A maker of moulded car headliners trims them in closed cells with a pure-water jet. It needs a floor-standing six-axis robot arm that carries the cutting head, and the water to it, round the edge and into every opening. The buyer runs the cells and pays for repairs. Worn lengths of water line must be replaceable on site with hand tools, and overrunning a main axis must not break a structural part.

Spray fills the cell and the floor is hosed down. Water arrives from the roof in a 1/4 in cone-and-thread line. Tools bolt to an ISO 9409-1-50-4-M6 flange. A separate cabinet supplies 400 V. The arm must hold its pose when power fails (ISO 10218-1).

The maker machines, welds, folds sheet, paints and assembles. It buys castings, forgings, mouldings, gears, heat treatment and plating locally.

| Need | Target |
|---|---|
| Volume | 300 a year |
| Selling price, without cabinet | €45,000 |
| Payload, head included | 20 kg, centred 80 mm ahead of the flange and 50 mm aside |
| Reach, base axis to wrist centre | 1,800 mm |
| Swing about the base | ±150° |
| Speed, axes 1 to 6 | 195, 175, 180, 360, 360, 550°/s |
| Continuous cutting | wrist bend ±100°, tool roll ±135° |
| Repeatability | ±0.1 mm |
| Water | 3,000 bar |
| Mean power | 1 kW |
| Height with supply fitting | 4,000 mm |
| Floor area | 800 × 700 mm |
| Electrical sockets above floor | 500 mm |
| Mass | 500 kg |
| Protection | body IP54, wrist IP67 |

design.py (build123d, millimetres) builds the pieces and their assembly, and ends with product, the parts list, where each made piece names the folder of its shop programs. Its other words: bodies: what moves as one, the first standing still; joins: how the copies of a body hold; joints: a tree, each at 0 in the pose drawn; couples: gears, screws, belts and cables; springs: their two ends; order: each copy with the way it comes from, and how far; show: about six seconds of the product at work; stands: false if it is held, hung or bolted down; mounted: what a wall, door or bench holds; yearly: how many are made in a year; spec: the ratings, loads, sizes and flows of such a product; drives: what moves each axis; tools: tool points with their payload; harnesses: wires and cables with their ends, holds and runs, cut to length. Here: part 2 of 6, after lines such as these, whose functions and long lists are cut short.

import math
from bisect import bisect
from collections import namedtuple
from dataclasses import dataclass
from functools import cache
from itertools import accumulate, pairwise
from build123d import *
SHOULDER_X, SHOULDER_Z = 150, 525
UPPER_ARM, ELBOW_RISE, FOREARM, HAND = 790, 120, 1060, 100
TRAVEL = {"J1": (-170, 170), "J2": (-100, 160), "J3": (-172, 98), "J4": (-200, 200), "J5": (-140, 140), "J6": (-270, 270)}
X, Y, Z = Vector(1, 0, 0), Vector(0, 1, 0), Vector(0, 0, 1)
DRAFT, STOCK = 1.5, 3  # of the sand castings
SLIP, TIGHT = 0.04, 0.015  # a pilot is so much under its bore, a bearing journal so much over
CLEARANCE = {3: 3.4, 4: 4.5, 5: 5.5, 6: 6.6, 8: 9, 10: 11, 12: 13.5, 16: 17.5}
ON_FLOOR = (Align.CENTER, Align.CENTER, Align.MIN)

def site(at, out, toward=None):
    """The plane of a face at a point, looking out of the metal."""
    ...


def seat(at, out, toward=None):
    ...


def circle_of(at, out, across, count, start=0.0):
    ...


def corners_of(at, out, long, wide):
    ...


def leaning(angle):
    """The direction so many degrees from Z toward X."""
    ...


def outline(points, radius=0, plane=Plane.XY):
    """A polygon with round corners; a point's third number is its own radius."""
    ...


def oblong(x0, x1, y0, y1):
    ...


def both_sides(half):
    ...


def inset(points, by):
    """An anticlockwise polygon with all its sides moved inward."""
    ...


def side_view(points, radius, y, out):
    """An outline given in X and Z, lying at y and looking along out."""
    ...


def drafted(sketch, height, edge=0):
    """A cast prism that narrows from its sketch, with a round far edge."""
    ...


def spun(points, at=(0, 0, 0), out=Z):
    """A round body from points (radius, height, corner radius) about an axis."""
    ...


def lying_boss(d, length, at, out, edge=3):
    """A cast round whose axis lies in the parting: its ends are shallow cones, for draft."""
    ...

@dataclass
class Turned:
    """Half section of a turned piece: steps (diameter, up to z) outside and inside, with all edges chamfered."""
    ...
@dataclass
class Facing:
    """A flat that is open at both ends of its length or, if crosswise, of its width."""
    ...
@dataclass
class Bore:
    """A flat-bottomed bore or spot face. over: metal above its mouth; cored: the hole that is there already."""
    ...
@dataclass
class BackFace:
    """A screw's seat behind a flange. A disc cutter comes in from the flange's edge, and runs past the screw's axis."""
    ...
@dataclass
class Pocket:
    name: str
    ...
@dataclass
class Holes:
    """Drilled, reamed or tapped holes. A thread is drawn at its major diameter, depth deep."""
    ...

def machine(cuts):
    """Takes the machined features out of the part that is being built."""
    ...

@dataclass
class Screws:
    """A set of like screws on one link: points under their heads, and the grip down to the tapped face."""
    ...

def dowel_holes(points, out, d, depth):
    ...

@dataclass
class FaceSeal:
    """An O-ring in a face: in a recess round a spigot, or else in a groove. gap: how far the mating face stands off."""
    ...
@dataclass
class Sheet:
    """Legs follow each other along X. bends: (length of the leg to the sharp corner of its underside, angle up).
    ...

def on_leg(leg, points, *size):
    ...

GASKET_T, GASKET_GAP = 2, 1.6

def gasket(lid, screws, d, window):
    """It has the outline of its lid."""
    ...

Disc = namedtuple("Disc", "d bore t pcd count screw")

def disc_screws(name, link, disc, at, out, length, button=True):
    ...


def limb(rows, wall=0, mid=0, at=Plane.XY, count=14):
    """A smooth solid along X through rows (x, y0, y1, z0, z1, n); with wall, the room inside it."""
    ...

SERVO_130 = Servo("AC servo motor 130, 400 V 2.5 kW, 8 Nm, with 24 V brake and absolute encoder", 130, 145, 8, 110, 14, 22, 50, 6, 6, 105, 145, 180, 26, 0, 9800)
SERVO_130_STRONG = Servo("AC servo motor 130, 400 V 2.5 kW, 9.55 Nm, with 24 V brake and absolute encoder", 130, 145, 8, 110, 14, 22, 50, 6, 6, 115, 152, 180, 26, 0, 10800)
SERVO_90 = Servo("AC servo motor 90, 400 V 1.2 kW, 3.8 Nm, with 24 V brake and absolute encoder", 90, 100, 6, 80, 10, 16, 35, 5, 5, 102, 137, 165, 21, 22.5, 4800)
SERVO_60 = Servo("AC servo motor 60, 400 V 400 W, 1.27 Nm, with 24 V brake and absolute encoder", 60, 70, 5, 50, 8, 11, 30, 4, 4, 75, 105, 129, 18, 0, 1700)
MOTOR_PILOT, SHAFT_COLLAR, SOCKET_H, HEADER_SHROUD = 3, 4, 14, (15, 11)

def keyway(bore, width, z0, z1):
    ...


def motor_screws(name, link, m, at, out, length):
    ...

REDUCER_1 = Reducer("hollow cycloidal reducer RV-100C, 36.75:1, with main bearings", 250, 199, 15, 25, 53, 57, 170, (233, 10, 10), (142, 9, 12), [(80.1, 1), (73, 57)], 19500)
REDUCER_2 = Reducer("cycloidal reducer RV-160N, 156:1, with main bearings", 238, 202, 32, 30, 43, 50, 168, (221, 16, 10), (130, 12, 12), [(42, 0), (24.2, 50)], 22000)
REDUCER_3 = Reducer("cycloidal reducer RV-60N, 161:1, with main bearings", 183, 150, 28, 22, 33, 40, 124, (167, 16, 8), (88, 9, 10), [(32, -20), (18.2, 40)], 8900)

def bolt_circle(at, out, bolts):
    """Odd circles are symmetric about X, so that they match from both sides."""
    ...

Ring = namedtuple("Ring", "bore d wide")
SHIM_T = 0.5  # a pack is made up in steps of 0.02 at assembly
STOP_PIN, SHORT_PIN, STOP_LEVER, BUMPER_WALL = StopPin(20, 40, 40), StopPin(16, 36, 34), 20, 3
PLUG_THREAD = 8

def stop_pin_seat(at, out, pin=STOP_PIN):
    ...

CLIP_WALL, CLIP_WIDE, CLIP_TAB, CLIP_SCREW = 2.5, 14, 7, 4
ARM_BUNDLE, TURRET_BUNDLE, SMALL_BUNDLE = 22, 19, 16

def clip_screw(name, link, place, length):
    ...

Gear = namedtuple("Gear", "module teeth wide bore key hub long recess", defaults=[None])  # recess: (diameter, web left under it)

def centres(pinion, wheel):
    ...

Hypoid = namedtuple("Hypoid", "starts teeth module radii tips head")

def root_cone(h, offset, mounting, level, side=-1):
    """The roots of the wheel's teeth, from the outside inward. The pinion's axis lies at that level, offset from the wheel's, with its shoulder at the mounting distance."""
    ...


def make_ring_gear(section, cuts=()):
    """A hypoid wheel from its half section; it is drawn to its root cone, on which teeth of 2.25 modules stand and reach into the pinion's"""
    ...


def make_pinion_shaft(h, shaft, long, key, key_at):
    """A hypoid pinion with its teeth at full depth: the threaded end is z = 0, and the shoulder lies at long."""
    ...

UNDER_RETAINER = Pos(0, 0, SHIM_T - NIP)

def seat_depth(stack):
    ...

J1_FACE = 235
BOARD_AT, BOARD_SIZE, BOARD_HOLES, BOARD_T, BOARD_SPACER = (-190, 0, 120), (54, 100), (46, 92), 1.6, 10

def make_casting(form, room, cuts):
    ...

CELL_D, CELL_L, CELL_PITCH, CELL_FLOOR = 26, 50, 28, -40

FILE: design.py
def make_battery_box():
    with BuildPart() as box:
        with BuildSketch():
            RectangleRounded(84, 68, 5)
            with GridLocations(74, 0, 2, 1):
                Circle(CLEARANCE[4] / 2, mode=Mode.SUBTRACT)
        extrude(amount=4)
        with BuildSketch(Plane.XY.offset(CELL_FLOOR - 3)):
            RectangleRounded(60, 60, 5)
        extrude(amount=CELL_L + 3)
        with Locations((0, 0, CELL_FLOOR + CELL_L - 3)), GridLocations(0, 59, 1, 2):
            Cylinder(0.9, 16, rotation=(0, 90, 0))
        with Locations((0, 0, CELL_FLOOR)), GridLocations(CELL_PITCH, CELL_PITCH, 2, 2):
            Cylinder(CELL_D / 2 + 0.15, CELL_L, align=ON_FLOOR, mode=Mode.SUBTRACT)
    return box.part


def make_battery_cap():
    with BuildPart() as cap:
        with BuildSketch(Plane.XY.offset(-5)):
            RectangleRounded(64, 64, 7)
        extrude(amount=8)
        with BuildSketch():
            RectangleRounded(60, 60, 5)
        extrude(amount=-5, mode=Mode.SUBTRACT)
        with Locations((0, 0, -3)):
            Box(18, 70, 1.6, mode=Mode.SUBTRACT)
    return cap.part


def make_junction_board():
    with BuildPart() as board:
        with BuildSketch():
            RectangleRounded(*BOARD_SIZE, 2)
            with GridLocations(*BOARD_HOLES, 2, 2):
                Circle(1.6, mode=Mode.SUBTRACT)
        extrude(amount=BOARD_T)
    return board.part


def make_board_spacer():
    with BuildPart() as spacer:
        with BuildSketch():
            RegularPolygon(2.75, 6, major_radius=False)
        extrude(amount=BOARD_SPACER)
        Cylinder(1.5, 12)
        with Locations((0, 0, BOARD_SPACER)):
            Hole(1.5, 6)
    return spacer.part


# ================================================================ turret and J2
TABLE_D, TABLE_TOP, DRUM_D, DRUM_TOP, DRUM_CROWN = 344, 260, 304, 312, 320
UPRIGHT_R, UPRIGHT_Y = 148, (-5, 55)
J1_PINION, J1_WHEEL = Gear(2, 22, 18, 22, 6, 36, 51), Gear(2, 88, 16, 80, 0, 0, 16, (150, 9))
J1_WHEEL_Z, J1_WHEEL_PCD, CHAMBER_TOP = 270, 100, 292
J1_MOTOR_AT = (-centres(J1_PINION, J1_WHEEL), 0, 324)
J1_MOTOR, J1_ROTOR = seat(J1_MOTOR_AT, -Z, -Y), seat(J1_MOTOR_AT, -Z, X) * Rot(0, 0, 180 / J1_PINION.teeth)
J1_BEARING, J1_SEAL = Ring(80, 100, 10), Ring(65 - SLIP, 85, 10)
CENTRE_GEAR = Turned([(80, J1_WHEEL_Z - 12), (116, J1_WHEEL_Z), (80, CHAMBER_TOP + J1_BEARING.wide)], [(68, CHAMBER_TOP + J1_BEARING.wide)], start=J1_FACE)
J2_STOP_R, J2_STOP_PAST, J2_LUG, J2_STOP_EAR = 134, 17, 23, 33
# A collar on the turret rises over the pipe's mouth and the J1 seal, and a split cap shuts it round the two harnesses
COLLAR_D, COLLAR_BORE, COLLAR_TOP, WAIST_GLAND_DEEP = 86, 74, 326, 10
WAIST_WAYS = [(0, way * 13.5, COLLAR_TOP + 5) for way in (-1, 1)]
TURRET_CLIP = seat((22, UPRIGHT_Y[0], SHOULDER_Z), -Y, Z)


def on_j2(y):
    return Vector(SHOULDER_X, y, SHOULDER_Z)


J2_MOTOR, J2_REDUCER = seat(on_j2(UPRIGHT_Y[0]), Y, -X), seat(on_j2(UPRIGHT_Y[1]), Y)
J2_SEAL = Ring(40, 55, 8)
J2_BUMPERS = [on_j2(UPRIGHT_Y[1]) + leaning(angle + J2_LUG + way * J2_STOP_PAST) * J2_STOP_R for angle, way in zip(TRAVEL["J2"], (-1, 1))]
TURRET_PLUGS = [(-62, -100, DRUM_TOP), (SHOULDER_X, 16, SHOULDER_Z + UPRIGHT_R - 2), (-62, 100, DRUM_TOP)]
J1_MOTOR_SEAL = FaceSeal("J1 motor O-ring", "turret", J1_MOTOR_AT, Z, 118, 2)
J2_MOTOR_SEAL = FaceSeal("J2 motor O-ring", "turret", on_j2(UPRIGHT_Y[0]), -Y, 118, 2)
TURRET_EYEBOLT = Holes("Eyebolt thread", [(146, 92, TABLE_TOP + 4)], Z.rotate(Axis.X, -DRAFT), 12, TABLE_TOP + 4 - J1_FACE, tapped=True)
# The dog's nose covers the J1 bumper; its wide foot is screwed and dowelled under the table.
DOG_X, DOG_BAR, DOG_HIGH, DOG_WIDE, DOG_NOSE, DOG_FOOT, RIM_BOLTS = 143, 55, 40, 112, 35, 20, 158
DOG_DOWEL, DOG_DOWELS = (10, 35), [(153, way * 47, J1_FACE - DOG_FOOT) for way in (-1, 1)]

J2_COVER_PLAN = [(48, 330), (192, 330), (280, 432), (280, 585), (247, 618), (48, 618)]
J2_COVER_H, COVER_FLANGE, COVER_RIM, COVER_WALL = 187, 7, 13, 4.5
COVER_GRIP = 5.5  # each screw head bears on a milled seat, which leaves so much of the flange
J2_COVER_SCREWS = Screws("J2 cover screw", "turret", [(x, UPRIGHT_Y[0] - COVER_GRIP, z) for x, z in inset(J2_COVER_PLAN, 7.5)], -Y, 5, 14, COVER_GRIP)
J1_CASE_SCREWS = Screws("J1 case screw", "turret", bolt_circle((0, 0, J1_FACE - REDUCER_1.flange), -Z, REDUCER_1.case_bolts), -Z, 10, 40, REDUCER_1.flange)
J1_WHEEL_SCREWS = Screws("J1 wheel screw", "turret", circle_of((0, 0, J1_WHEEL_Z + 9), Z, J1_WHEEL_PCD, 6), Z, 6, 22, 9, body="J1 centre gear")
J1_MOTOR_SCREWS = motor_screws("J1 motor screw", "turret", SERVO_130, J1_MOTOR_AT, -Z, 25)
J2_MOTOR_SCREWS = motor_screws("J2 motor screw", "turret", SERVO_130_STRONG, on_j2(UPRIGHT_Y[0]), Y, 25)
J2_CASE_SCREWS = Screws("J2 case screw", "turret", bolt_circle(on_j2(UPRIGHT_Y[1] + REDUCER_2.flange), Y, REDUCER_2.case_bolts), Y, 10, 45, REDUCER_2.flange)
DOG_SCREWS = Screws("Dog screw", "turret", [(RIM_BOLTS - 2, way * 30, J1_FACE - DOG_FOOT) for way in (-1, 1)], -Z, 12, 40, DOG_FOOT)
DOG_CUTS = [*(Facing("Shoulder", (DOG_X + DOG_BAR / 2, way * (DOG_NOSE + 44) / 2, J1_FACE - DOG_FOOT), -Z, DOG_BAR + 2, 44, DOG_HIGH - DOG_FOOT) for way in (-1, 1)),
            DOG_SCREWS.clear(), dowel_holes(DOG_DOWELS, -Z, DOG_DOWEL[0] + SLIP, DOG_FOOT + 0.5)]
J1_WHEEL_HOLES = Holes("Screw holes", circle_of((0, 0, 0), -Z, J1_WHEEL_PCD, 6), -Z, CLEARANCE[6], 12)

# The cable guard crosses under the shoulder where the upper arm never comes.
GUARD_T, GUARD_SLOPE, GUARD_FOOT, GUARD_RISER, GUARD_TOP = 5, 55, 36, (168, 236), 188
GUARD_PLACE = seat((66, UPRIGHT_Y[1], 343), Y, leaning(-GUARD_SLOPE)) * Pos(-GUARD_FOOT, 0, 0)
GUARD_HOLES, CAP_HOLES = [(11, 20), (11, 40)], [(x, GUARD_TOP - 22) for x in (GUARD_RISER[0] + 14, GUARD_RISER[1] - 14)]
GUARD_CLIP_HOLES = [(95, 9), (186, 100)]
CABLE_GUARD = Sheet(GUARD_T, [(0, 0, 10), (0, 18, 0), (1, GUARD_RISER[1], 0), (1, GUARD_RISER[1], GUARD_TOP), (1, GUARD_RISER[0], GUARD_TOP), (1, GUARD_RISER[0], 50, 8), (0, 0, 50)],
                    [(GUARD_FOOT, 90)], on_leg(0, GUARD_HOLES, CLEARANCE[6]), [*on_leg(1, CAP_HOLES, 5), *on_leg(1, GUARD_CLIP_HOLES, CLIP_SCREW)])
GUARD_BACK = GUARD_PLACE * CABLE_GUARD.leg(1)
GUARD_CLIPS = [GUARD_BACK * seat(GUARD_CLIP_HOLES[0], -Z, -X), GUARD_BACK * seat(GUARD_CLIP_HOLES[1], -Z, Y)]
GUARD_CAP = Sheet(3, [(0, 0, GUARD_RISER[0]), (1, 72, GUARD_RISER[0], 10), (1, 72, GUARD_RISER[1], 10), (0, 0, GUARD_RISER[1])], [(36, 90 - GUARD_SLOPE)],
                  [(0, 10, x, CLEARANCE[5]) for x, _ in CAP_HOLES])
GUARD_CAP_PLACE = GUARD_BACK * seat((0, GUARD_TOP - 32, 0), -Z, Y)


def placed(place, points, z=0):
    return [(place * Pos(*p, z)).position for p in points]


GUARD_SCREWS = Screws("Guard screw", "turret", placed(GUARD_PLACE, GUARD_HOLES, GUARD_T), Y, 6, 16, GUARD_T)
GUARD_CAP_SCREWS = Screws("Guard cap screw", "turret", placed(GUARD_BACK, CAP_HOLES, -GUARD_CAP.t), leaning(-GUARD_SLOPE), 5, 8, GUARD_CAP.t, True)
GUARD_CLIP_SCREWS = [clip_screw(f"Guard clip screw {k}", "turret", place, 6) for k, place in zip("AB", GUARD_CLIPS)]
TURRET_CLIP_SCREW = clip_screw("Turret clip screw", "turret", TURRET_CLIP, 8)
MAST_T = 20
MAST_SCREWS = Screws("Mast screw", "turret", [Vector(0, RIM_BOLTS + 1, J1_FACE - MAST_T).rotate(Axis.Z, a) for a in range(-14, 15, 7)], -Z, 8, 40, MAST_T)


def filler(at, out, depth):
    return [Bore("Plug seat", at, out, 16, over=5), Holes("Grease way", [at], out, 6.8, depth), Holes("Plug thread", [at], out, PLUG_THREAD, 10, tapped=True)]


J2_FILLER = filler(TURRET_PLUGS[1], Z, 54)
TURRET_CUTS = [
    Facing("Reducer face", (-12, 0, J1_FACE), -Z, 380, 356, over=13),
    Bore("J1 pilot", (0, 0, J1_FACE), -Z, REDUCER_1.pilot, 17, cored=178, fit=True),
    Bore("Gear chamber", (0, 0, J1_FACE + 17), -Z, 188, CHAMBER_TOP - J1_FACE - 21, cored=178),
    Bore("Chamber roof", (0, 0, CHAMBER_TOP), -Z, 188, over=4, cored=62),
    Bore("Bearing seat", (0, 0, CHAMBER_TOP), -Z, J1_BEARING.d, J1_BEARING.wide, cored=62, fit=True),
    Bore("Bearing relief", (0, 0, CHAMBER_TOP + J1_BEARING.wide), -Z, 94, 1, cored=62),
    Bore("Seal seat", (0, 0, CHAMBER_TOP + J1_BEARING.wide + 1), -Z, J1_SEAL.d, J1_SEAL.wide, cored=62, fit=True),
    Bore("Pipe hole", (0, 0, CHAMBER_TOP + 21), -Z, COLLAR_BORE, COLLAR_TOP - CHAMBER_TOP - 19, cored=62),
    J1_CASE_SCREWS.tapped(), DOG_SCREWS.tapped(TABLE_TOP - J1_FACE + 12), MAST_SCREWS.tapped(TABLE_TOP - J1_FACE + 5),
    dowel_holes([(x, y, J1_FACE) for x, y, _ in DOG_DOWELS], -Z, DOG_DOWEL[0], DOG_DOWEL[1] - DOG_FOOT),
    Facing("J1 motor face", Vector(J1_MOTOR_AT) - X * 12, Z, 156, 182, over=9, crosswise=True),
    Bore("J1 motor pilot", J1_MOTOR_AT, Z, SERVO_130.pilot, SHAFT_COLLAR, fit=True),
    Bore("Pinion chamber", Vector(J1_MOTOR_AT) - Z * SHAFT_COLLAR, Z, 54, 62),
    J1_MOTOR_SEAL.cut(), J1_MOTOR_SCREWS.tapped(),
    *filler(TURRET_PLUGS[0], Z, 26), *filler(TURRET_PLUGS[2], Z, 26), *J2_FILLER,
    Facing("J2 reducer face", on_j2(UPRIGHT_Y[1]) - Z * 22, Y, 340, 350),
    Bore("J2 pilot", on_j2(UPRIGHT_Y[1]), Y, REDUCER_2.pilot, 32, cored=192, fit=True),
    Bore("J2 grease room", on_j2(UPRIGHT_Y[1] - 37), Y, REDUCER_2.pilot, over=5),
    J2_CASE_SCREWS.tapped(), GUARD_SCREWS.tapped(), *(stop_pin_seat(p, Y) for p in J2_BUMPERS),
    Facing("J2 motor face", on_j2(UPRIGHT_Y[0]) - Z * 22, -Y, 340, 350),
    Bore("J2 motor pilot", on_j2(UPRIGHT_Y[0]), -Y, SERVO_130.pilot, SHAFT_COLLAR, fit=True),
    Bore("J2 seal seat", on_j2(UPRIGHT_Y[0] + SHAFT_COLLAR), -Y, J2_SEAL.d, J2_SEAL.wide + 1, fit=True),
    Bore("Input gear hole", on_j2(UPRIGHT_Y[0] + 13), -Y, 46, 11),
    J2_MOTOR_SEAL.cut(), J2_MOTOR_SCREWS.tapped(), J2_COVER_SCREWS.tapped(), TURRET_CLIP_SCREW.tapped(),
]


def ridged(low, high, half, front=300):
    """A slab from low to high in Z at y = +-half that swells toward the parting at y = 0, for draft."""
    rise = half * math.tan(math.radians(1.1))
    section = outline([(0, low - rise), (half, low), (half, high), (0, high + rise), (-half, high), (-half, low)], plane=Plane.YZ.offset(-300))
    return Solid.extrude(section.face(), X * (300 + front))


def turret_form():
    front, back, top = SHOULDER_X + UPRIGHT_R, SHOULDER_X - UPRIGHT_R, SHOULDER_Z + UPRIGHT_R
    upright = [(66, 250, 6), (130, 250, 6), (front, 440, 80), (front, top, 140), (back, top, 140), (back, 470, 100)]
    ear = [(J2_BUMPERS[0].X + x, J2_BUMPERS[0].Z + z, r) for x, z, r in both_sides([(30, 78, 6), (-J2_STOP_EAR, 24, J2_STOP_EAR)])]
    with BuildPart() as boss:
        add(spun(oblong(0, 87, 244, 330), J1_MOTOR_AT[:2]))
        add(ridged(246, J1_MOTOR_AT[2], 88) + ridged(246, J1_MOTOR_AT[2] + STOCK, 88, -COLLAR_D / 2 - 1), mode=Mode.INTERSECT)
    with BuildPart() as form:
        add(spun([(0, 220), (TABLE_D / 2, 220), (TABLE_D / 2, TABLE_TOP, 5), (DRUM_D / 2, TABLE_TOP + 2, 5), (DRUM_D / 2, DRUM_TOP, 10), (0, DRUM_CROWN)]))
        add(ridged(J1_FACE - 2, 330, 173), mode=Mode.INTERSECT)
        add(boss.part)
        add(lying_boss(COLLAR_D, COLLAR_TOP - DRUM_TOP, (0, 0, DRUM_TOP), Z))
        for plan in (upright, ear):
            add(drafted(side_view(plan, 0, 0, Y), UPRIGHT_Y[1] + STOCK))
            add(drafted(side_view(plan, 0, 0, -Y), STOCK - UPRIGHT_Y[0]))
        [(x, y, z)] = TURRET_EYEBOLT.points
        add(drafted(side_view(oblong(x - 36, x + 24, J1_FACE - 4, z + y * math.tan(math.radians(DRAFT))), 6, 0, Y), y + 20, 2))
        add(spun([(0, -35), (98, -35, 3), (99, 5), (0, 5)], on_j2(UPRIGHT_Y[1]), Y), mode=Mode.SUBTRACT)
    return form.part


TURRET_RECESS = [(62, 346), (185, 346), (262, 436), (262, 480), (226, 480), (226, 448), (80, 448), (80, 490), (54, 490)]


def turret_room():
    floor, roof = J1_WHEEL_Z - 4, CHAMBER_TOP - STOCK
    with BuildPart() as room:
        add(spun([(0, J1_FACE - 10), (90, J1_FACE - 10), (90, floor, 4), (134, floor + 2, 6), (134, roof, 6), (32, roof, 3), (32, COLLAR_TOP + 10), (0, COLLAR_TOP + 10)]))
        add(spun([(0, floor), (66, floor + 3, 6), (66, roof - 1, 6), (24, roof - 1, 3), (24, 316, 3), (0, 316)], J1_MOTOR_AT[:2]))
        add(drafted(side_view(TURRET_RECESS, 6, UPRIGHT_Y[0] - STOCK - 1, Y), 18, 3))
        add(drafted(side_view([(63, 350), (180, 350), (232, 412), (100, 412), (70, 454), (57, 454)], 6, 0, Y), 27, 3))
        add(spun([(0, -46), (20, -46), (21, -20), (0, -20)], J2_BUMPERS[1], Y), mode=Mode.SUBTRACT)
        extrude(side_view(oblong(62, 130, floor + 8, 322), 8, 4, Y), 36)
    return room.part


def make_turret():
    return make_casting(turret_form(), turret_room(), [*TURRET_CUTS, TURRET_EYEBOLT])


def make_waist_gland():
    """Its skirt is squeezed in the collar's bore, clear of the pipe, and its crown sheds the water. Each harness is potted round where it passes, and turns in a greased lip."""
    r, low = COLLAR_BORE / 2, -WAIST_GLAND_DEEP
    with BuildPart() as gland:
        add(spun([(0, 0), (r - 2.5, 0, 1), (r - 2.5, low), (r - 0.6, low), (r + 0.4, low + 2), (r + 0.4, 0.4), (r + 3, 0.3), (r + 3, 7, 3), (0, 10)]))
        for (x, y, _), lip in zip(WAIST_WAYS, (TURRET_BUNDLE / 2, ARM_BUNDLE / 2)):
            add(spun([(0, 0), (lip + 1.5, 0), (lip, 4), (lip, 6), (lip + 1.5, 11), (0, 11)], (x, y, 0)), mode=Mode.SUBTRACT)
    return gland.part


def make_centre_gear():
    with BuildPart() as gear:
        revolve(CENTRE_GEAR.section(), Axis.Z)
        with Locations((0, 0, J1_WHEEL_Z)), PolarLocations(J1_WHEEL_PCD / 2, 6):
            Hole(3, 12)
    return gear.part


def make_stop_dog():
    with BuildPart() as dog:
        with Locations((DOG_X, 0, J1_FACE)):
            Box(DOG_BAR, DOG_WIDE, DOG_HIGH, align=(Align.MIN, Align.CENTER, Align.MAX))
        machine(DOG_CUTS)
    return dog.part


def cover_hood(plan, y, high, facets, wall=0):
    """A splash cover's hood, standing out toward -Y; facets: (point, direction) of flats across its far edges. With wall, the room inside it."""
    with BuildPart() as hood:
        add(drafted(side_view(inset(plan, COVER_RIM + wall), 16 - wall, y + 2, -Y), high + 2 - wall, 8 - wall))
        for at, out in facets:
            split(bisect_by=Plane(at, z_dir=out).offset(-wall), keep=Keep.BOTTOM)
    return hood.part


def cover_form(plan, y, high, facets):
    with BuildPart() as form:
        add(drafted(side_view(plan, 8, y + 2, -Y), COVER_FLANGE + 2))
        add(cover_hood(plan, y, high, facets))
        fillet(form.faces().filter_by(Axis.Y).sort_by(Axis.Y)[-2].inner_wires()[0].edges(), 1)
    return form.part


def cover_screw_cuts(screws, plan):
    """Each seat opens toward its corner of the flange, and so drains."""
    seats = [BackFace("Screw seat", p, Y, min((Vector(x, p.Y, z) - p for x, z in plan), key=abs).normalized()) for p in screws.points]
    return [*seats, Holes("Screw holes", [p + Y * COVER_GRIP for p in screws.points], Y, CLEARANCE[screws.d], COVER_FLANGE + 1)]


PLUG_NOTCH = (38, 177)  # in the rear wall and open to the rim, so that the cover passes the plugged motor
J2_COVER_DRAIN = Holes("Drain", [(120, UPRIGHT_Y[0] - 18, J2_COVER_PLAN[0][1] + COVER_RIM)], -Z, 8, COVER_WALL + 4)  # lets out the spray that the notch lets in
J2_COVER_END = UPRIGHT_Y[0] - J2_COVER_H
J2_COVER = (J2_COVER_PLAN, UPRIGHT_Y[0], J2_COVER_H, [((205, J2_COVER_END, 425), (0.6, -0.6, -0.52)), ((242, J2_COVER_END, 525), (1, -1, 0))])
J2_COVER_CUTS = [
    Facing("Rim", (164, UPRIGHT_Y[0], 474), Y, 248, 300, over=7),
    *cover_screw_cuts(J2_COVER_SCREWS, J2_COVER_PLAN),
]


def j2_cover_room():
    with BuildPart() as room:
        add(cover_hood(*J2_COVER, COVER_WALL))
        wide, deep = PLUG_NOTCH
        extrude(outline(oblong(-deep, 14, -wide / 2, wide / 2), 10, site((J2_COVER_PLAN[0][0] - 2, UPRIGHT_Y[0], SHOULDER_Z), X)), 27)
    return room.part


def make_j2_motor_cover():
    return make_casting(cover_form(*J2_COVER), j2_cover_room(), [*J2_COVER_CUTS, J2_COVER_DRAIN])


# ================================================================ upper arm
ARM_PARTING, ARM_FACE, ARM_WALL = 162, 205, 8
ARM_ROWS = [(10, -103, 103, 109, 199, 4.5), (120, -88, 88, 112, 199, 4.5), (300, -72, 72, 124, 200, 4.5), (600, -62, 62, 130, 200, 4.5), (780, -68, 68, 131, 200, 4.5)]
ARM_PLANE = Plane((0, 0, 0), x_dir=Z, z_dir=Y)
J3_FACE = 88
Hub = namedtuple("Hub", "z r seat floor window reducer")
HUB_2 = Hub(0, 112, UPRIGHT_Y[1] + REDUCER_2.face, 19, 160, REDUCER_2)
HUB_3 = Hub(UPPER_ARM, 78, J3_FACE + REDUCER_3.face, 16, 116, REDUCER_3)
HUB_COVER_2, HUB_COVER_3 = Disc(196, 116, 3, 180, 6, 5), Disc(148, 98, 3, 133, 6, 5)
ARM_PAD, ARM_WINDOW_Z, ARM_WINDOW = (140, 530, 42), 368, (52, 130)
STANDOFF_Z, STANDOFF_HOLES = (165, 500), (-24, 16)
# The J2 lug is a short block on a wide buttress, which passes over the pins and runs into the hub
LUG_PLAN, BUTTRESS_PLAN = oblong(-24, 24, J2_STOP_R - 13, J2_STOP_R + 20), [(-48, 92), (42, 92), (27, J2_STOP_R + 26), (-38, J2_STOP_R + 26)]
LUG_TIP, BUTTRESS_Y = UPRIGHT_Y[1] + STOP_LEVER, (UPRIGHT_Y[1] + STOP_PIN.high + 5, 140)
J3_STOP_R, J3_STOP_BOSS = 108, 24
ARM_BUMPER = (0, HUB_3.seat - 3, UPPER_ARM - J3_STOP_R)
ARM_CLIP = seat((-16, 142, ARM_WINDOW_Z), Y, Z)
ACCESS_HOLES = oblong(-33, 33, -72, 72)
ACCESS_COVER = Sheet(3, on_leg(0, oblong(-41, 41, -82, 82)), holes=on_leg(0, ACCESS_HOLES, CLEARANCE[5]), radius=8)
ACCESS_PLACE = seat((0, ARM_FACE, ARM_WINDOW_Z), Y)

J2_CARRIER_SCREWS = Screws("J2 carrier screw", "upper arm", bolt_circle((0, HUB_2.seat + HUB_2.floor, 0), Y, REDUCER_2.out_bolts), Y, 12, 40, HUB_2.floor)
J3_CARRIER_SCREWS = Screws("J3 carrier screw", "upper arm", bolt_circle((0, HUB_3.seat + HUB_3.floor, UPPER_ARM), Y, REDUCER_3.out_bolts), Y, 10, 35, HUB_3.floor)
HUB_2_SCREWS = disc_screws("Shoulder cover screw", "upper arm", HUB_COVER_2, (0, ARM_FACE, 0), Y, 12)
HUB_3_SCREWS = disc_screws("Elbow cover screw", "upper arm", HUB_COVER_3, (0, ARM_FACE, UPPER_ARM), Y, 12)
ACCESS_SCREWS = Screws("Access cover screw", "upper arm", placed(ACCESS_PLACE, ACCESS_HOLES, ACCESS_COVER.t), Y, 5, 12, ACCESS_COVER.t, True)
ARM_CLIP_SCREW = clip_screw("Arm clip screw", "upper arm", ARM_CLIP, 8)
STANDOFF_T = 6
STANDOFF_SCREWS = Screws("Standoff screw", "upper arm", [(x, ARM_FACE + STANDOFF_T, z) for z in STANDOFF_Z for x in STANDOFF_HOLES], Y, 6, 16, STANDOFF_T)
ARM_PLUGS = [(0, h.seat + h.floor - 1, h.z) for h in (HUB_2, HUB_3)]
ARM_TOOLING = Holes("Grease outlets", ARM_PLUGS, Y, PLUG_THREAD, 14, tapped=True)
ARM_CARRIER_SEALS = [FaceSeal(f"{axis} carrier O-ring", "upper arm", (0, h.seat, h.z), -Y, bore, 3) for axis, h, bore in (("J2", HUB_2, 70), ("J3", HUB_3, 50))]
ARM_DRAINS = [Holes("Drain", [leaning(angle) * (h.r + 1) + (0, ARM_PARTING + 8, h.z)], leaning(angle), 8, 14)
              for h, angles in ((HUB_2, (120, 180)), (HUB_3, (50, 105))) for angle in angles]

ARM_CUTS = [
    Facing("Shoulder cover face", (0, ARM_FACE, 0), Y, 230, 230),
    Facing("Equipment pad", (0, ARM_FACE, sum(ARM_PAD[:2]) / 2), Y, 94, 400, over=7),
    Facing("Elbow cover face", (0, ARM_FACE, UPPER_ARM), Y, 162, 162),
    *(Bore("Hub window", (0, ARM_FACE, h.z), Y, h.window, 18, cored=h.window - 8) for h in (HUB_2, HUB_3)),
    *(Bore("Face for the carrier screws", (0, h.seat + h.floor, h.z), Y, h.window - 4, over=4, cored=30) for h in (HUB_2, HUB_3)),
    J2_CARRIER_SCREWS.clear(), J3_CARRIER_SCREWS.clear(), HUB_2_SCREWS.tapped(), HUB_3_SCREWS.tapped(), ACCESS_SCREWS.tapped(18), STANDOFF_SCREWS.tapped(18),
    Bore("Clip pad", ARM_CLIP.position, Y, 20, over=3), ARM_CLIP_SCREW.tapped(),
    *(Bore("Hub face", (0, h.seat - 3, h.z), -Y, 2 * h.r + 4, over=4, cored=36) for h in (HUB_2, HUB_3)),
    *(Bore("Carrier pilot", (0, h.seat - 3, h.z), -Y, h.reducer.carrier, 3, cored=36, fit=True) for h in (HUB_2, HUB_3)),
    Bore("Bumper seat", ARM_BUMPER, -Y, 2 * J3_STOP_BOSS + 6, over=4), stop_pin_seat(ARM_BUMPER, -Y, SHORT_PIN), *(ring.cut() for ring in ARM_CARRIER_SEALS),
]


def j2_lug():
    top, foot = BUTTRESS_Y
    with BuildPart() as lug:
        add(drafted(side_view(BUTTRESS_PLAN, 10, foot, -Y), foot - top))
        add(drafted(side_view(LUG_PLAN, 6, top, -Y), top - LUG_TIP, 2))
        fillet(lug.faces().filter_by(Axis.Y).sort_by(Axis.Y)[1].inner_wires()[0].edges(), 3)
    return Rot(0, J2_LUG, 0) * lug.part


def arm_form():
    with BuildPart() as form:
        add(limb(ARM_ROWS, mid=ARM_PARTING, at=ARM_PLANE))
        for h in (HUB_2, HUB_3):
            low = h.seat - 3 - STOCK
            add(spun([(0, h.seat + 5), (16, h.seat + 5, 2), (18, low, 2), (h.r - 2, low, 6), (h.r, ARM_PARTING), (h.r - 1.5, ARM_FACE + STOCK, 5), (0, ARM_FACE + STOCK)], (0, 0, h.z), Y))
        z0, z1, half = ARM_PAD
        add(drafted(side_view(oblong(-half, half, z0, z1), 10, 185, Y), ARM_FACE + STOCK - 185))
        add(j2_lug())
        add(spun([(0, -STOCK), (J3_STOP_BOSS, -STOCK), (J3_STOP_BOSS + 1, 11), (0, 11)], ARM_BUMPER, Y))
    return form.part


def arm_room():
    with BuildPart() as room:
        add(limb([(55, -84, 84, 122, 197, 4.5), (150, -84, 84, 116, 199, 4.5), *ARM_ROWS[2:4], (760, -62, 62, 141, 197, 4.5)], ARM_WALL, ARM_PARTING, ARM_PLANE))
        for h in (HUB_2, HUB_3):
            floor, roof, mouth = h.seat + h.floor + STOCK, ARM_FACE - 17, h.window / 2 - STOCK
            add(spun([(0, floor - STOCK - 1), (15, floor - STOCK - 1, 2), (19, floor, 2), (h.r - 11, floor, 6), (h.r - 11, roof, 4), (mouth, roof), (mouth, ARM_FACE + 4), (0, ARM_FACE + 4)], (0, 0, h.z), Y))
        wide, long = ARM_WINDOW
        extrude(side_view(oblong(-wide / 2 - 1, wide / 2 + 1, ARM_WINDOW_Z - long / 2, ARM_WINDOW_Z + long / 2), 14, 180, Y), ARM_FACE + 4 - 180)
        add(spun([(0, -12), (10, -12), (8.5, 2), (0, 2)], ARM_CLIP.position, Y), mode=Mode.SUBTRACT)
        add(spun([(0, 8), (J3_STOP_BOSS + 1, 8), (17, SHORT_PIN.seat + 5, 5), (0, SHORT_PIN.seat + 5)], ARM_BUMPER, Y), mode=Mode.SUBTRACT)
    return room.part


def make_upper_arm():
    return make_casting(arm_form(), arm_room(), [ARM_TOOLING, *ARM_CUTS, *ARM_DRAINS])


# ================================================================ elbow, J3 and J4
BARREL_X, BARREL_FLATS = (-158, 115), 146  # the barrel keeps its full height over the J4 ring gear at the rear
ELBOW_DRUM_R, WELL, WELL_FLOOR, ELBOW_RIM = 94, 100, 22, -80
ELBOW_PLAN = [(-156, -16), (-90, -16), (-66, -72), (48, -72), (72, -48), (72, 50), (-70, 160), (-156, 160)]
ELBOW_WELL = [(-48, -48), (48, -48), (48, 48), (-92, 48), (-92, 12), (-48, -14)]
J3_COVER_H = 86
J3_LUGS = (8, 66)
TOP_PAD_X, TOP_PAD_Z = (40, 108), 225
J3_MOTOR, J3_REDUCER = seat((0, WELL_FLOOR, 0), Y, -X), seat((0, J3_FACE, 0), Y)
J3_SEAL = Ring(30, 42, 7)
J4_BEARING, J4_FRONT_SEAL, J4_REAR_SEAL, J4_NUT = Ring(70, 100, 16), Ring(80, 105, 10), Ring(60, 72, 7), Ring(65, 85, 14)
J4_REAR_BEARING, J4_BEARING_X = Ring(65, 100, 18), (-103, 87)
J4_RING_X, J4_RING_WIDE, J4_RING_WEB = J4_BEARING_X[0] - SHIM_T, 32, 17.5
J4_HYPOID = Hypoid(2, 60, 1.5, (46, 60), (28, 26), (9, 24.5))
J4_PINION, J4_WHEEL = Gear(1, 24, 11, 11, 4, 19, 26.5), Gear(1, 60, 10, 15, 4, 21, 20)
PINION_X, PINION_Y, TOWER_FACE, TOWER_FLOOR = -136, -22, -16, 14
J4_PINION_BEARING, J4_PINION_NUT, J4_SPACER_L = Ring(15, 35, 11), Ring(15, 25, 5), 16
J4_STACK = 2 * J4_PINION_BEARING.wide + J4_SPACER_L
J4_SPACER = Turned([(35 - SLIP, J4_SPACER_L)], [(30, J4_SPACER_L)], 0.3)
J4_RETAINER = Disc(62, 30, 3, 48, 3, 4)
J4_PLATE_T = 10
J4_MOTOR_AT = (PINION_X, PINION_Y + centres(J4_PINION, J4_WHEEL), TOWER_FACE - J4_PLATE_T)
J4_MOTOR, J4_ROTOR = seat(J4_MOTOR_AT, Z, -X), seat(J4_MOTOR_AT, Z, -Y) * Rot(0, 0, 180 / J4_PINION.teeth)
J4_SEAT = Vector(PINION_X, PINION_Y, TOWER_FLOOR)
J4_SHAFT = seat(J4_SEAT, Z, Y) * UNDER_RETAINER
ROOT_X, ROOT_D, ROOT_T, ROOT_PCD, ROOT_PILOT = 131, 122, 12, 108, 88
ROOT_DOWEL = Vector(ROOT_X, ROOT_PCD / 2, 0)
PLATE_DOWEL = (5, 20)
# Two keys stand opposite each other; they are low, for the wall of the hollow spindle.
J4_KEY = (8, 7, 28)
J4_KEY_X = J4_RING_X - J4_RING_WIDE / 2 + 1
# The spindle's Z is the forearm's X. The nut clamps ring gear and rear bearing against its waist, where a shim sets the preload
J4_THREAD, J4_WAIST_X = (J4_NUT.bore, 2, -152, -132), J4_BEARING_X[0] + J4_REAR_BEARING.wide + SHIM_T
J4_SPINDLE = Turned([(60, J4_THREAD[2]), (65 - SLIP, J4_BEARING_X[0]), (65 + TIGHT, J4_WAIST_X), (69.6, J4_BEARING_X[1]), (70 + TIGHT, J4_BEARING_X[1] + J4_BEARING.wide),
                     (80, BARREL_X[1] + 2), (ROOT_D, ROOT_X), (ROOT_PILOT - SLIP, ROOT_X + 4)], [(50, ROOT_X + 4)], 0.5, BARREL_X[0] - 9)

J4_SPINDLE_CUTS = [Holes("Forearm screw threads", circle_of((0, 0, ROOT_X), Z, ROOT_PCD, 8, 22.5), Z, 6, 16, tapped=True),
                   dowel_holes([(ROOT_DOWEL.Y, 0, ROOT_X)], Z, PLATE_DOWEL[0], PLATE_DOWEL[1] / 2),
                   *(Pocket("Key seat", (way * J4_NUT.bore / 2, 0, J4_KEY_X), X * way, J4_KEY[0], J4_KEY[2], 3.99, 4) for way in (1, -1))]
ALONG_X = seat((0, 0, 0), X)
REAR_T, REAR_PCD = 15, 142
GLAND_HOLE, GLAND_WALL = 40, 5  # the plugs pass the hole, and a split gland then shuts the spindle against spray
REAR_PLACE = seat((BARREL_X[0], 0, ELBOW_RISE), -X, -Y)
REAR_HOLES = [(p.X, p.Y) for p in circle_of((0, 0, 0), Z, REAR_PCD, 8, -22.5)][:7]  # none behind the pinion
REAR_COVER = Sheet(REAR_T, [(0, p.X, p.Y) for p in circle_of((0, 0, 0), Z, (BARREL_FLATS + 2) / math.cos(math.pi / 8), 8, 22.5)], holes=[(0, 0, 0, GLAND_HOLE)], radius=8)
REAR_BRACKET_HOLES, REAR_CLIP_HOLE = [(-38, -49), (-27, -49)], (58, -26)
REAR_BRACKET = Sheet(4, [(0, -44, -58), (1, 68, -58), (1, 68, -16), (1, 48, -16), (1, 22, -40), (0, -44, -40)], [(-6, 90)],
                     on_leg(0, REAR_BRACKET_HOLES, CLEARANCE[5]), [(1, *REAR_CLIP_HOLE, CLIP_SCREW)])
REAR_BRACKET_PLACE = REAR_PLACE * Pos(0, 0, REAR_T)
REAR_CLIP = REAR_BRACKET_PLACE * REAR_BRACKET.leg(1) * seat(REAR_CLIP_HOLE, -Z, X.rotate(Axis.Z, -60))
REAR_SEAL = FaceSeal("Rear cover O-ring", "elbow", REAR_PLACE.position, X, 130, 1.5)
REAR_COVER_CUTS = [REAR_SEAL.cut((0, 0, 0), -Z), Bore("Seal seat", (0, 0, 0), -Z, J4_REAR_SEAL.d, J4_REAR_SEAL.wide, cored=GLAND_HOLE - 1, fit=True),
                   Bore("Spindle room", (0, 0, J4_REAR_SEAL.wide), -Z, 64, REAR_T - GLAND_WALL - J4_REAR_SEAL.wide, cored=GLAND_HOLE - 1),
                   Holes("Screw holes", [(*p, REAR_T) for p in REAR_HOLES], Z, CLEARANCE[5], REAR_T + 1),
                   Holes("Bracket threads", [(*p, REAR_T) for p in REAR_BRACKET_HOLES], Z, 5, 8, tapped=True)]
SIDE_CLIPS = [seat((-150, 64, 22), Y, -X), seat((-88, BARREL_FLATS / 2 - 1.5, 136), Y, -Z)]
ELBOW_PLUGS = [((-128, 0, ELBOW_RISE + BARREL_FLATS / 2 + 2), Z), ((ELBOW_DRUM_R - 3, 56, -8), X)]


def on_j4(x):
    return Vector(x, 0, ELBOW_RISE)


J3_CASE_SCREWS = Screws("J3 case screw", "elbow", bolt_circle((0, J3_FACE + REDUCER_3.flange, 0), Y, REDUCER_3.case_bolts), Y, 8, 40, REDUCER_3.flange)
J3_MOTOR_SCREWS = motor_screws("J3 motor screw", "elbow", SERVO_90, (0, WELL_FLOOR, 0), Y, 22)
J3_COVER_SCREWS = Screws("J3 cover screw", "elbow", [(x, ELBOW_RIM - COVER_GRIP, z) for k, (x, z) in enumerate(inset(ELBOW_PLAN, 7.5)) if k not in (1, 3)], -Y, 5, 14, COVER_GRIP)
J4_RETAINER_SCREWS = disc_screws("J4 retainer screw", "elbow", J4_RETAINER, J4_SEAT, -Z, 10)
J4_PLATE_SCREWS = Screws("J4 plate screw", "elbow", corners_of((PINION_X, -1, J4_MOTOR_AT[2]), -Z, 64, 116), -Z, 5, 20, J4_PLATE_T)
J4_MOTOR_SCREWS = motor_screws("J4 motor screw", "elbow", SERVO_60, J4_MOTOR_AT, Z, 16)
REAR_SCREWS = Screws("Rear cover screw", "elbow", placed(REAR_PLACE, REAR_HOLES, REAR_T), -X, 5, 25, REAR_T, True)
REAR_BRACKET_SCREWS = Screws("Rear bracket screw", "elbow", placed(REAR_PLACE, REAR_BRACKET_HOLES, REAR_T + REAR_BRACKET.t), -X, 5, 10, REAR_BRACKET.t, True)
REAR_CLIP_SCREW = clip_screw("Rear clip screw", "elbow", REAR_CLIP, 6)
SIDE_CLIP_SCREWS = [clip_screw(f"Side clip screw {k}", "elbow", place, 10) for k, place in zip("AB", SIDE_CLIPS)]
BRIDGE_T, BRIDGE_HOLES = 8, oblong(52, 96, -15, 15)
BRIDGE_SCREWS = Screws("Bridge screw", "elbow", [(*p, TOP_PAD_Z + BRIDGE_T) for p in BRIDGE_HOLES], Z, 6, 20, BRIDGE_T)
J3_MOTOR_SEAL = FaceSeal("J3 motor O-ring", "elbow", (0, WELL_FLOOR, 0), -Y, SERVO_90.pilot, 1.5, spigot=True)
J4_MOTOR_SEAL = FaceSeal("J4 motor O-ring", "elbow", J4_MOTOR_AT, -Z, 54, 1.5)
# The two motor plates are dowelled, and bedded in anaerobic flange sealant.
J4_PLATE_DOWELS = [(PINION_X - 18, 58), (PINION_X + 20, -61)]
J4_PLATE = Sheet(J4_PLATE_T, on_leg(0, oblong(PINION_X - 40, PINION_X + 40, -67, 65)), holes=[(0, *J4_MOTOR_AT[:2], SERVO_60.pilot - 4)], radius=8)
J4_PLATE_CUTS = [Bore("Motor pilot", J4_MOTOR_AT[:2], -Z, SERVO_60.pilot, J4_PLATE_T + 0.5, cored=SERVO_60.pilot - 5, fit=True),
                 Holes("Screw holes", [(p.X, p.Y) for p in J4_PLATE_SCREWS.points], -Z, CLEARANCE[5], J4_PLATE_T + 1),
                 Holes("Motor threads", [(p.X, p.Y) for p in J4_MOTOR_SCREWS.points], -Z, 5, J4_PLATE_T + 2, tapped=True),
                 J4_MOTOR_SEAL.cut(J4_MOTOR_AT[:2]), dowel_holes(J4_PLATE_DOWELS, -Z, PLATE_DOWEL[0] + SLIP, J4_PLATE_T + 1)]

ELBOW_CUTS = [
    Facing("Cover rim", (-43, ELBOW_RIM, 44), -Y, 244, 246),
    Pocket("J3 motor well", (0, ELBOW_RIM, 0), -Y, WELL, WELL, 12, -ELBOW_RIM - 3, cored=True), Pocket("Floor of the well", (0, -3, 0), -Y, WELL, WELL, 12, WELL_FLOOR + 3),
    Bore("J3 motor pilot", (0, WELL_FLOOR, 0), -Y, SERVO_90.pilot, SHAFT_COLLAR, fit=True),
    J3_MOTOR_SEAL.cut(), J3_MOTOR_SCREWS.tapped(), J3_COVER_SCREWS.tapped(),
    Bore("J3 reducer face", (0, J3_FACE, 0), Y, 2 * ELBOW_DRUM_R, over=4, cored=140),
    Bore("J3 pilot", (0, J3_FACE, 0), Y, REDUCER_3.pilot, 30, cored=140, fit=True),
    Bore("J3 grease room", (0, J3_FACE - 30, 0), Y, 132, 6),
    Bore("J3 seal seat", (0, J3_FACE - 36, 0), Y, J3_SEAL.d, J3_SEAL.wide + 1, fit=True),
    Bore("Input gear hole", (0, J3_FACE - 44, 0), Y, 36, 19),
    J3_CASE_SCREWS.tapped(), *(Bore("Clip pad", (place * Pos(0, 10)).position, Y, 42, over=3) for place in SIDE_CLIPS), *(screws.tapped() for screws in SIDE_CLIP_SCREWS),
    Facing("Front face", on_j4(BARREL_X[1]) + (0, 24, -10), X, 210, 180, over=8),
    Bore("Front seal seat", on_j4(BARREL_X[1]), X, J4_FRONT_SEAL.d, J4_FRONT_SEAL.wide, cored=84, fit=True),
    Bore("Front bearing seat", on_j4(BARREL_X[1] - 10), X, J4_BEARING.d, BARREL_X[1] - 10 - J4_BEARING_X[1], cored=84, fit=True),
    Bore("Front shoulder", on_j4(J4_BEARING_X[1]), X, 92, 14, cored=84),
    Facing("Rear face", on_j4(BARREL_X[0]), -X, 170, 156, over=8),
    Bore("Gear chamber", on_j4(BARREL_X[0]), -X, 128, J4_BEARING_X[0] - BARREL_X[0] - 4, cored=120),
    Bore("Chamber floor", on_j4(J4_BEARING_X[0]), -X, 128, over=4, cored=84),
    Bore("Rear bearing seat", on_j4(J4_BEARING_X[0]), -X, J4_REAR_BEARING.d, J4_REAR_BEARING.wide, cored=84, fit=True),
    Bore("Rear shoulder", on_j4(J4_BEARING_X[0] + J4_REAR_BEARING.wide), -X, 92, 12, cored=84),
    REAR_SCREWS.tapped(),
    Facing("Gearbox face", (-141, -10, TOWER_FACE), -Z, 92, 160, over=6, crosswise=True),
    Pocket("Spur gear room", (PINION_X, -8, TOWER_FACE), -Z, 68, 96, 20, TOWER_FLOOR - TOWER_FACE),
    Bore("Pinion bearing seat", J4_SEAT, -Z, J4_PINION_BEARING.d, seat_depth(J4_STACK), cored=24, fit=True),
    Bore("Pinion hole", J4_SEAT + Z * J4_STACK, -Z, J4_HYPOID.tips[0] + 2, 20, cored=24),
    J4_RETAINER_SCREWS.tapped(), J4_PLATE_SCREWS.tapped(), dowel_holes([(*p, TOWER_FACE) for p in J4_PLATE_DOWELS], -Z, PLATE_DOWEL[0], PLATE_DOWEL[1] - J4_PLATE_T),
    Facing("Equipment pad", (74, 0, TOP_PAD_Z), Z, 80, 68, over=5), BRIDGE_SCREWS.tapped(),
    *(cut for at, out in ELBOW_PLUGS for cut in filler(at, out, 28)), Holes("Equipment thread", [(ELBOW_DRUM_R - 0.5, 38, -20)], X, 8, 14, tapped=True),
]
# Crossed tooling holes in the top pad and in a lug under the drum bolt the housing to its fixture
TOOLING_LUG, TOOLING_LUG_SIZE, TOOLING_REACH = Vector(0, 12, -ELBOW_DRUM_R - 10), 24, 36
ELBOW_TOOLING = [Holes("Tooling holes", [p + out * TOOLING_REACH for p in (TOOLING_LUG, Vector(sum(TOP_PAD_X) / 2, 0, TOP_PAD_Z - 17))], out, 8, 2 * TOOLING_REACH) for out in (Y, -X)]


def across_parting(points, radius, low, high):
    """A cast prism along Y with draft on both sides of the parting at y = 0."""
    return [drafted(side_view(points, radius, 0, -Y), -low), drafted(side_view(points, radius, 0, Y), high)]


def elbow_form():
    half = BARREL_FLATS / 2
    flat = half * math.tan(math.pi / 8)
    octagon = [(y, ELBOW_RISE + z, r) for z, y, r in both_sides([(half, flat, 8), (flat, half, 8), (-flat, half, 8), (-half, flat, 8)])]
    octagon = [(0, ELBOW_RISE + half + 1), *octagon[:4], (0, ELBOW_RISE - half - 1), *octagon[4:]][::-1]
    rear, front = BARREL_X[0] - STOCK, BARREL_X[1] + STOCK
    with BuildPart() as barrel:
        extrude(outline(octagon, plane=Plane.YZ), 200, both=True)
        extrude(outline([(front, -80), (front + 3, 0), (front, 80), (rear, 80), (rear - 3, 0), (rear, -80)]), 250, mode=Mode.INTERSECT)
    with BuildPart() as form:
        add(drafted(side_view(inset(ELBOW_PLAN, -2.5), 10, 0, -Y), STOCK - ELBOW_RIM))
        add(drafted(side_view(inset(ELBOW_PLAN, COVER_RIM), 12, ELBOW_RIM - 4, Y), -ELBOW_RIM - 6, 4), mode=Mode.SUBTRACT)
        add(barrel.part)
        add(drafted(side_view([(-150, 148), (-45, 128), (-76, ELBOW_RISE + half - 3), (-108, ELBOW_RISE + half - 3)], 8, 0, -Y), 79, 5))
        add(across_parting([(PINION_X - 43, TOWER_FACE - 5), (PINION_X + 43, TOWER_FACE - 5), (-20, 80), (rear - 1, 80), (rear - 1, 40), (PINION_X - 43, 20)], 6, -70, 66))
        add(across_parting(oblong(*TOP_PAD_X, 180, TOP_PAD_Z + 3), 3, -24, 24))
        add(lying_boss(24, 10, Vector(ELBOW_PLUGS[0][0]) - Z * 8, Z, 2))
        add(spun([(0, 0), (ELBOW_DRUM_R + 1, 0), (ELBOW_DRUM_R - 1.5, J3_FACE + STOCK), (0, J3_FACE + STOCK)], out=Y))
        lug = TOOLING_LUG_SIZE / 2
        add(drafted(side_view(oblong(-lug, lug, TOOLING_LUG.Z - lug, -80), 4, 0, Y), TOOLING_LUG_SIZE, 2))
        for angle in J3_LUGS:
            add(Rot(0, angle, 0) * drafted(side_view(oblong(-18, 18, 80, J3_STOP_R + 18), 6, 0, Y), J3_FACE - 2))
            add(Rot(0, angle, 0) * drafted(side_view(oblong(-15.5, 15.5, ELBOW_DRUM_R + 1, J3_STOP_R + 15), 4, J3_FACE - 4, Y), ARM_BUMPER[1] - STOP_LEVER - J3_FACE + 4, 2))
        add(spun([(0, -33), (36, -33, 3), (37, -43, 3), (63, -43, 2), (64, -27, 2), (71, -27, 3), (72, 5), (0, 5)], (0, J3_FACE, 0), Y), mode=Mode.SUBTRACT)
        add(drafted(side_view(ELBOW_WELL, 12, ELBOW_RIM - 4, Y), 3 - ELBOW_RIM, 2), mode=Mode.SUBTRACT)
    return form.part


def elbow_room():
    (rear, front), wide = J4_BEARING_X, J4_BEARING.wide
    steps = [(122, rear - STOCK), (86, rear + wide + 12), (122, front - 8), (86, BARREL_X[1] + 40)]
    with BuildPart() as room:
        add(spun(Turned(steps, edge=4, start=BARREL_X[0] - 40).points(), on_j4(0), X))
        add(spun(oblong(0, 12.5, -8, 60), J4_SEAT))
        extrude(outline(oblong(PINION_X - 30, PINION_X + 30, -52, 36), 18, Plane.XY.offset(TOWER_FLOOR - STOCK)), -60)
        add(drafted(side_view(inset(ELBOW_WELL, 2.5), 10, -2, Y), WELL_FLOOR, 2))
        add(drafted(side_view([(-87, 16), (-54, -4), (-54, 43), (-87, 43)], 8, -2, Y), 39, 4))
        extrude(side_view(oblong(PINION_X - 14, PINION_X + 28, 0, 42), 6, 12, Y), 26)
    return room.part


def make_elbow_housing():
    return make_casting(elbow_form(), elbow_room(), [*ELBOW_TOOLING, *ELBOW_CUTS])


J3_COVER = (ELBOW_PLAN, ELBOW_RIM, J3_COVER_H, [])
J3_COVER_CUTS = [
    Facing("Rim", (-43, ELBOW_RIM, 44), Y, 248, 246, over=7),
    *cover_screw_cuts(J3_COVER_SCREWS, ELBOW_PLAN),
    Pocket("Cable notch", (-157, ELBOW_RIM - 22, 56), -X, 76, 22, 8.5, 24),
]


def make_j3_motor_cover():
    return make_casting(cover_form(*J3_COVER), cover_hood(*J3_COVER, COVER_WALL), J3_COVER_CUTS)


def make_plate(sheet, cuts):
    with BuildPart() as plate:
        extrude(sheet.flat(), sheet.t)
        machine(cuts)
    return plate.part


def make_j4_ring_gear():
    roots = root_cone(J4_HYPOID, PINION_Y, ELBOW_RISE - J4_SHAFT.position.Z - J4_STACK, J4_RING_X - PINION_X)
    inner, outer = J4_HYPOID.radii
    with BuildPart() as wheel:
        add(make_ring_gear([(32.5, 0), (39, 0), (39, 3.5), (outer, 3.5), *roots, (inner, J4_RING_WEB), (41, J4_RING_WEB), (41, J4_RING_WIDE), (32.5, J4_RING_WIDE)]))
        with PolarLocations(0, 2):
            add(keyway(J4_NUT.bore, J4_KEY[0], 0, J4_RING_WIDE), mode=Mode.SUBTRACT)
    return wheel.part


J4_SHAFT_TAIL, J4_PINION_KEY, J4_PINION_KEY_AT = 27, (4, 4, 16), 17


def make_j4_hypoid_pinion():
    return make_pinion_shaft(J4_HYPOID, J4_PINION_BEARING.bore, J4_SHAFT_TAIL + J4_STACK, J4_PINION_KEY, J4_PINION_KEY_AT)


# ================================================================ forearm and J5
FOREARM_ROWS = [(ROOT_X + 6, -47, 47, -47, 47, 2), (280, -45, 45, -44, 44, 2.3), (460, -40, 40, -39, 39, 2.8), (620, -37, 37, -37, 37, 2.5), (705, -38, 38, -38, 38, 2)]
FOREARM_WALL = 6
JOINT_X, JOINT_D, JOINT_T, JOINT_PCD, JOINT_PILOT = 710, 102, 15, 91, 76
JOINT_RECESS, JOINT_THROAT, HOUSING_FLANGE_T = 4, 56, 10  # the wall thickens inward to the throat behind the flange
JOINT_DOWEL = Vector(JOINT_X, -JOINT_PCD / 2, 0)
# O-rings shut both flanges of the forearm, and a membrane vent in the hatch lets it breathe as the motors warm and cool
ROOT_SEAL = FaceSeal("Forearm O-ring", "forearm", (ROOT_X, 0, 0), -X, ROOT_PILOT, 1.5, spigot=True)
JOINT_SEAL = FaceSeal("Wrist joint O-ring", "forearm", (JOINT_X, 0, 0), X, JOINT_PILOT, 1.5, spigot=True)
VENT_THREAD = 6
FOREARM_THREADS = Holes("Equipment threads", [(390, 43, way * 12) for way in (-1, 1)], Y, 6, 9, tapped=True)
FOREARM_PAD, FOREARM_PAD_Z = (415, 560, 16), 46
HOUSING_ROWS = [(JOINT_X + 5, -41, 41, -41, 41, 2), (750, -47, 43, -40, 40, 2.3), (795, -56, 48, -38, 38, 2.8), (850, -59, 52, -38, 38, 3), (890, -70, 59, -41, 41, 3), (917, -77, 65, -42, 42, 3)]
HOUSING_WALL, HOUSING_PAD_Z = 5.5, 44
# The four plugs of the wrist motors are reached through a hatch in the underside
HATCH_AT, HATCH_SIZE, HATCH_OPENING, HATCH_HOLES = Vector(772, -3.5, -43), (88, 76), (70, 58), oblong(-38, 38, -32, 32)
HATCH_PLACE = seat(HATCH_AT - Z * GASKET_GAP, -Z)
HATCH = Sheet(3, [(0, p.X, p.Y) for p in corners_of((0, 0, 0), Z, *HATCH_SIZE)], holes=on_leg(0, HATCH_HOLES, CLEARANCE[4]), taps=[(0, 0, 0, VENT_THREAD)], radius=6)
HATCH_GASKET = gasket(HATCH, HATCH_HOLES, 4, HATCH_OPENING)
PLATE_X = (914, 922)
FORK_ROWS = [(PLATE_X[1] - STOCK - 1, -78, 66, -42, 42, 3), (990, -80, 67, -43, 43, 4), (FOREARM, -73, 61, -50, 50, 7)]
CHEEK_R, CHEEK_Y, SLOT_HALF, SLOT_X = 51, (-74, 62), 32, 956  # the slot's end clears the tool's collar at both ends of J5's travel
GEAR_FLOOR, FORK_SEAT_X, RING_ROOM = 946, 955, 71
# The pad's coupling is turned outward, so that the J5 coil's lead reaches the coil's plane behind the swing of the plate stay and its air hose
FORK_PAD, FORK_PAD_PLAN, FORK_COUPLING_TURN = Vector(935, 62, HOUSING_PAD_Z), oblong(-11, 17, -18, 14), 22
WRIST_CENTRES, HYPOID_ANGLE = 27, 22
HYPOID_Z = -WRIST_CENTRES * math.sin(math.radians(HYPOID_ANGLE))
LIGHT_BEARING, HEAVY_BEARING, PINION_SEAT = Ring(10, 22, 6), Ring(10, 30, 9), 66
J5_HYPOID, J6_HYPOID = Hypoid(1, 42, 1.2, (25, 34), (17.5, 14.5), (12.5, 23)), Hypoid(2, 40, 1.2, (25, 34), (17.5, 17), (12.5, 20.5))
PINION_HOLE = J5_HYPOID.tips[0] + 1.5
PINION_NUT, CROSS_NUT = Ring(10, 18, 5), Ring(8, 16, 5)
CHEEK_COVER_PCD = 80
CHEEK_COVER = Turned([(RING_ROOM - 0.2, 0), (88, 4)], edge=0.8, start=-2)
CHEEK_COVER_CUTS = [Holes("Screw holes", circle_of((0, 0, 4), Z, CHEEK_COVER_PCD, 6, 30), Z, CLEARANCE[3], 5), Holes("Oil plug thread", [(0, 0, 4)], Z, 6, 8, tapped=True)]
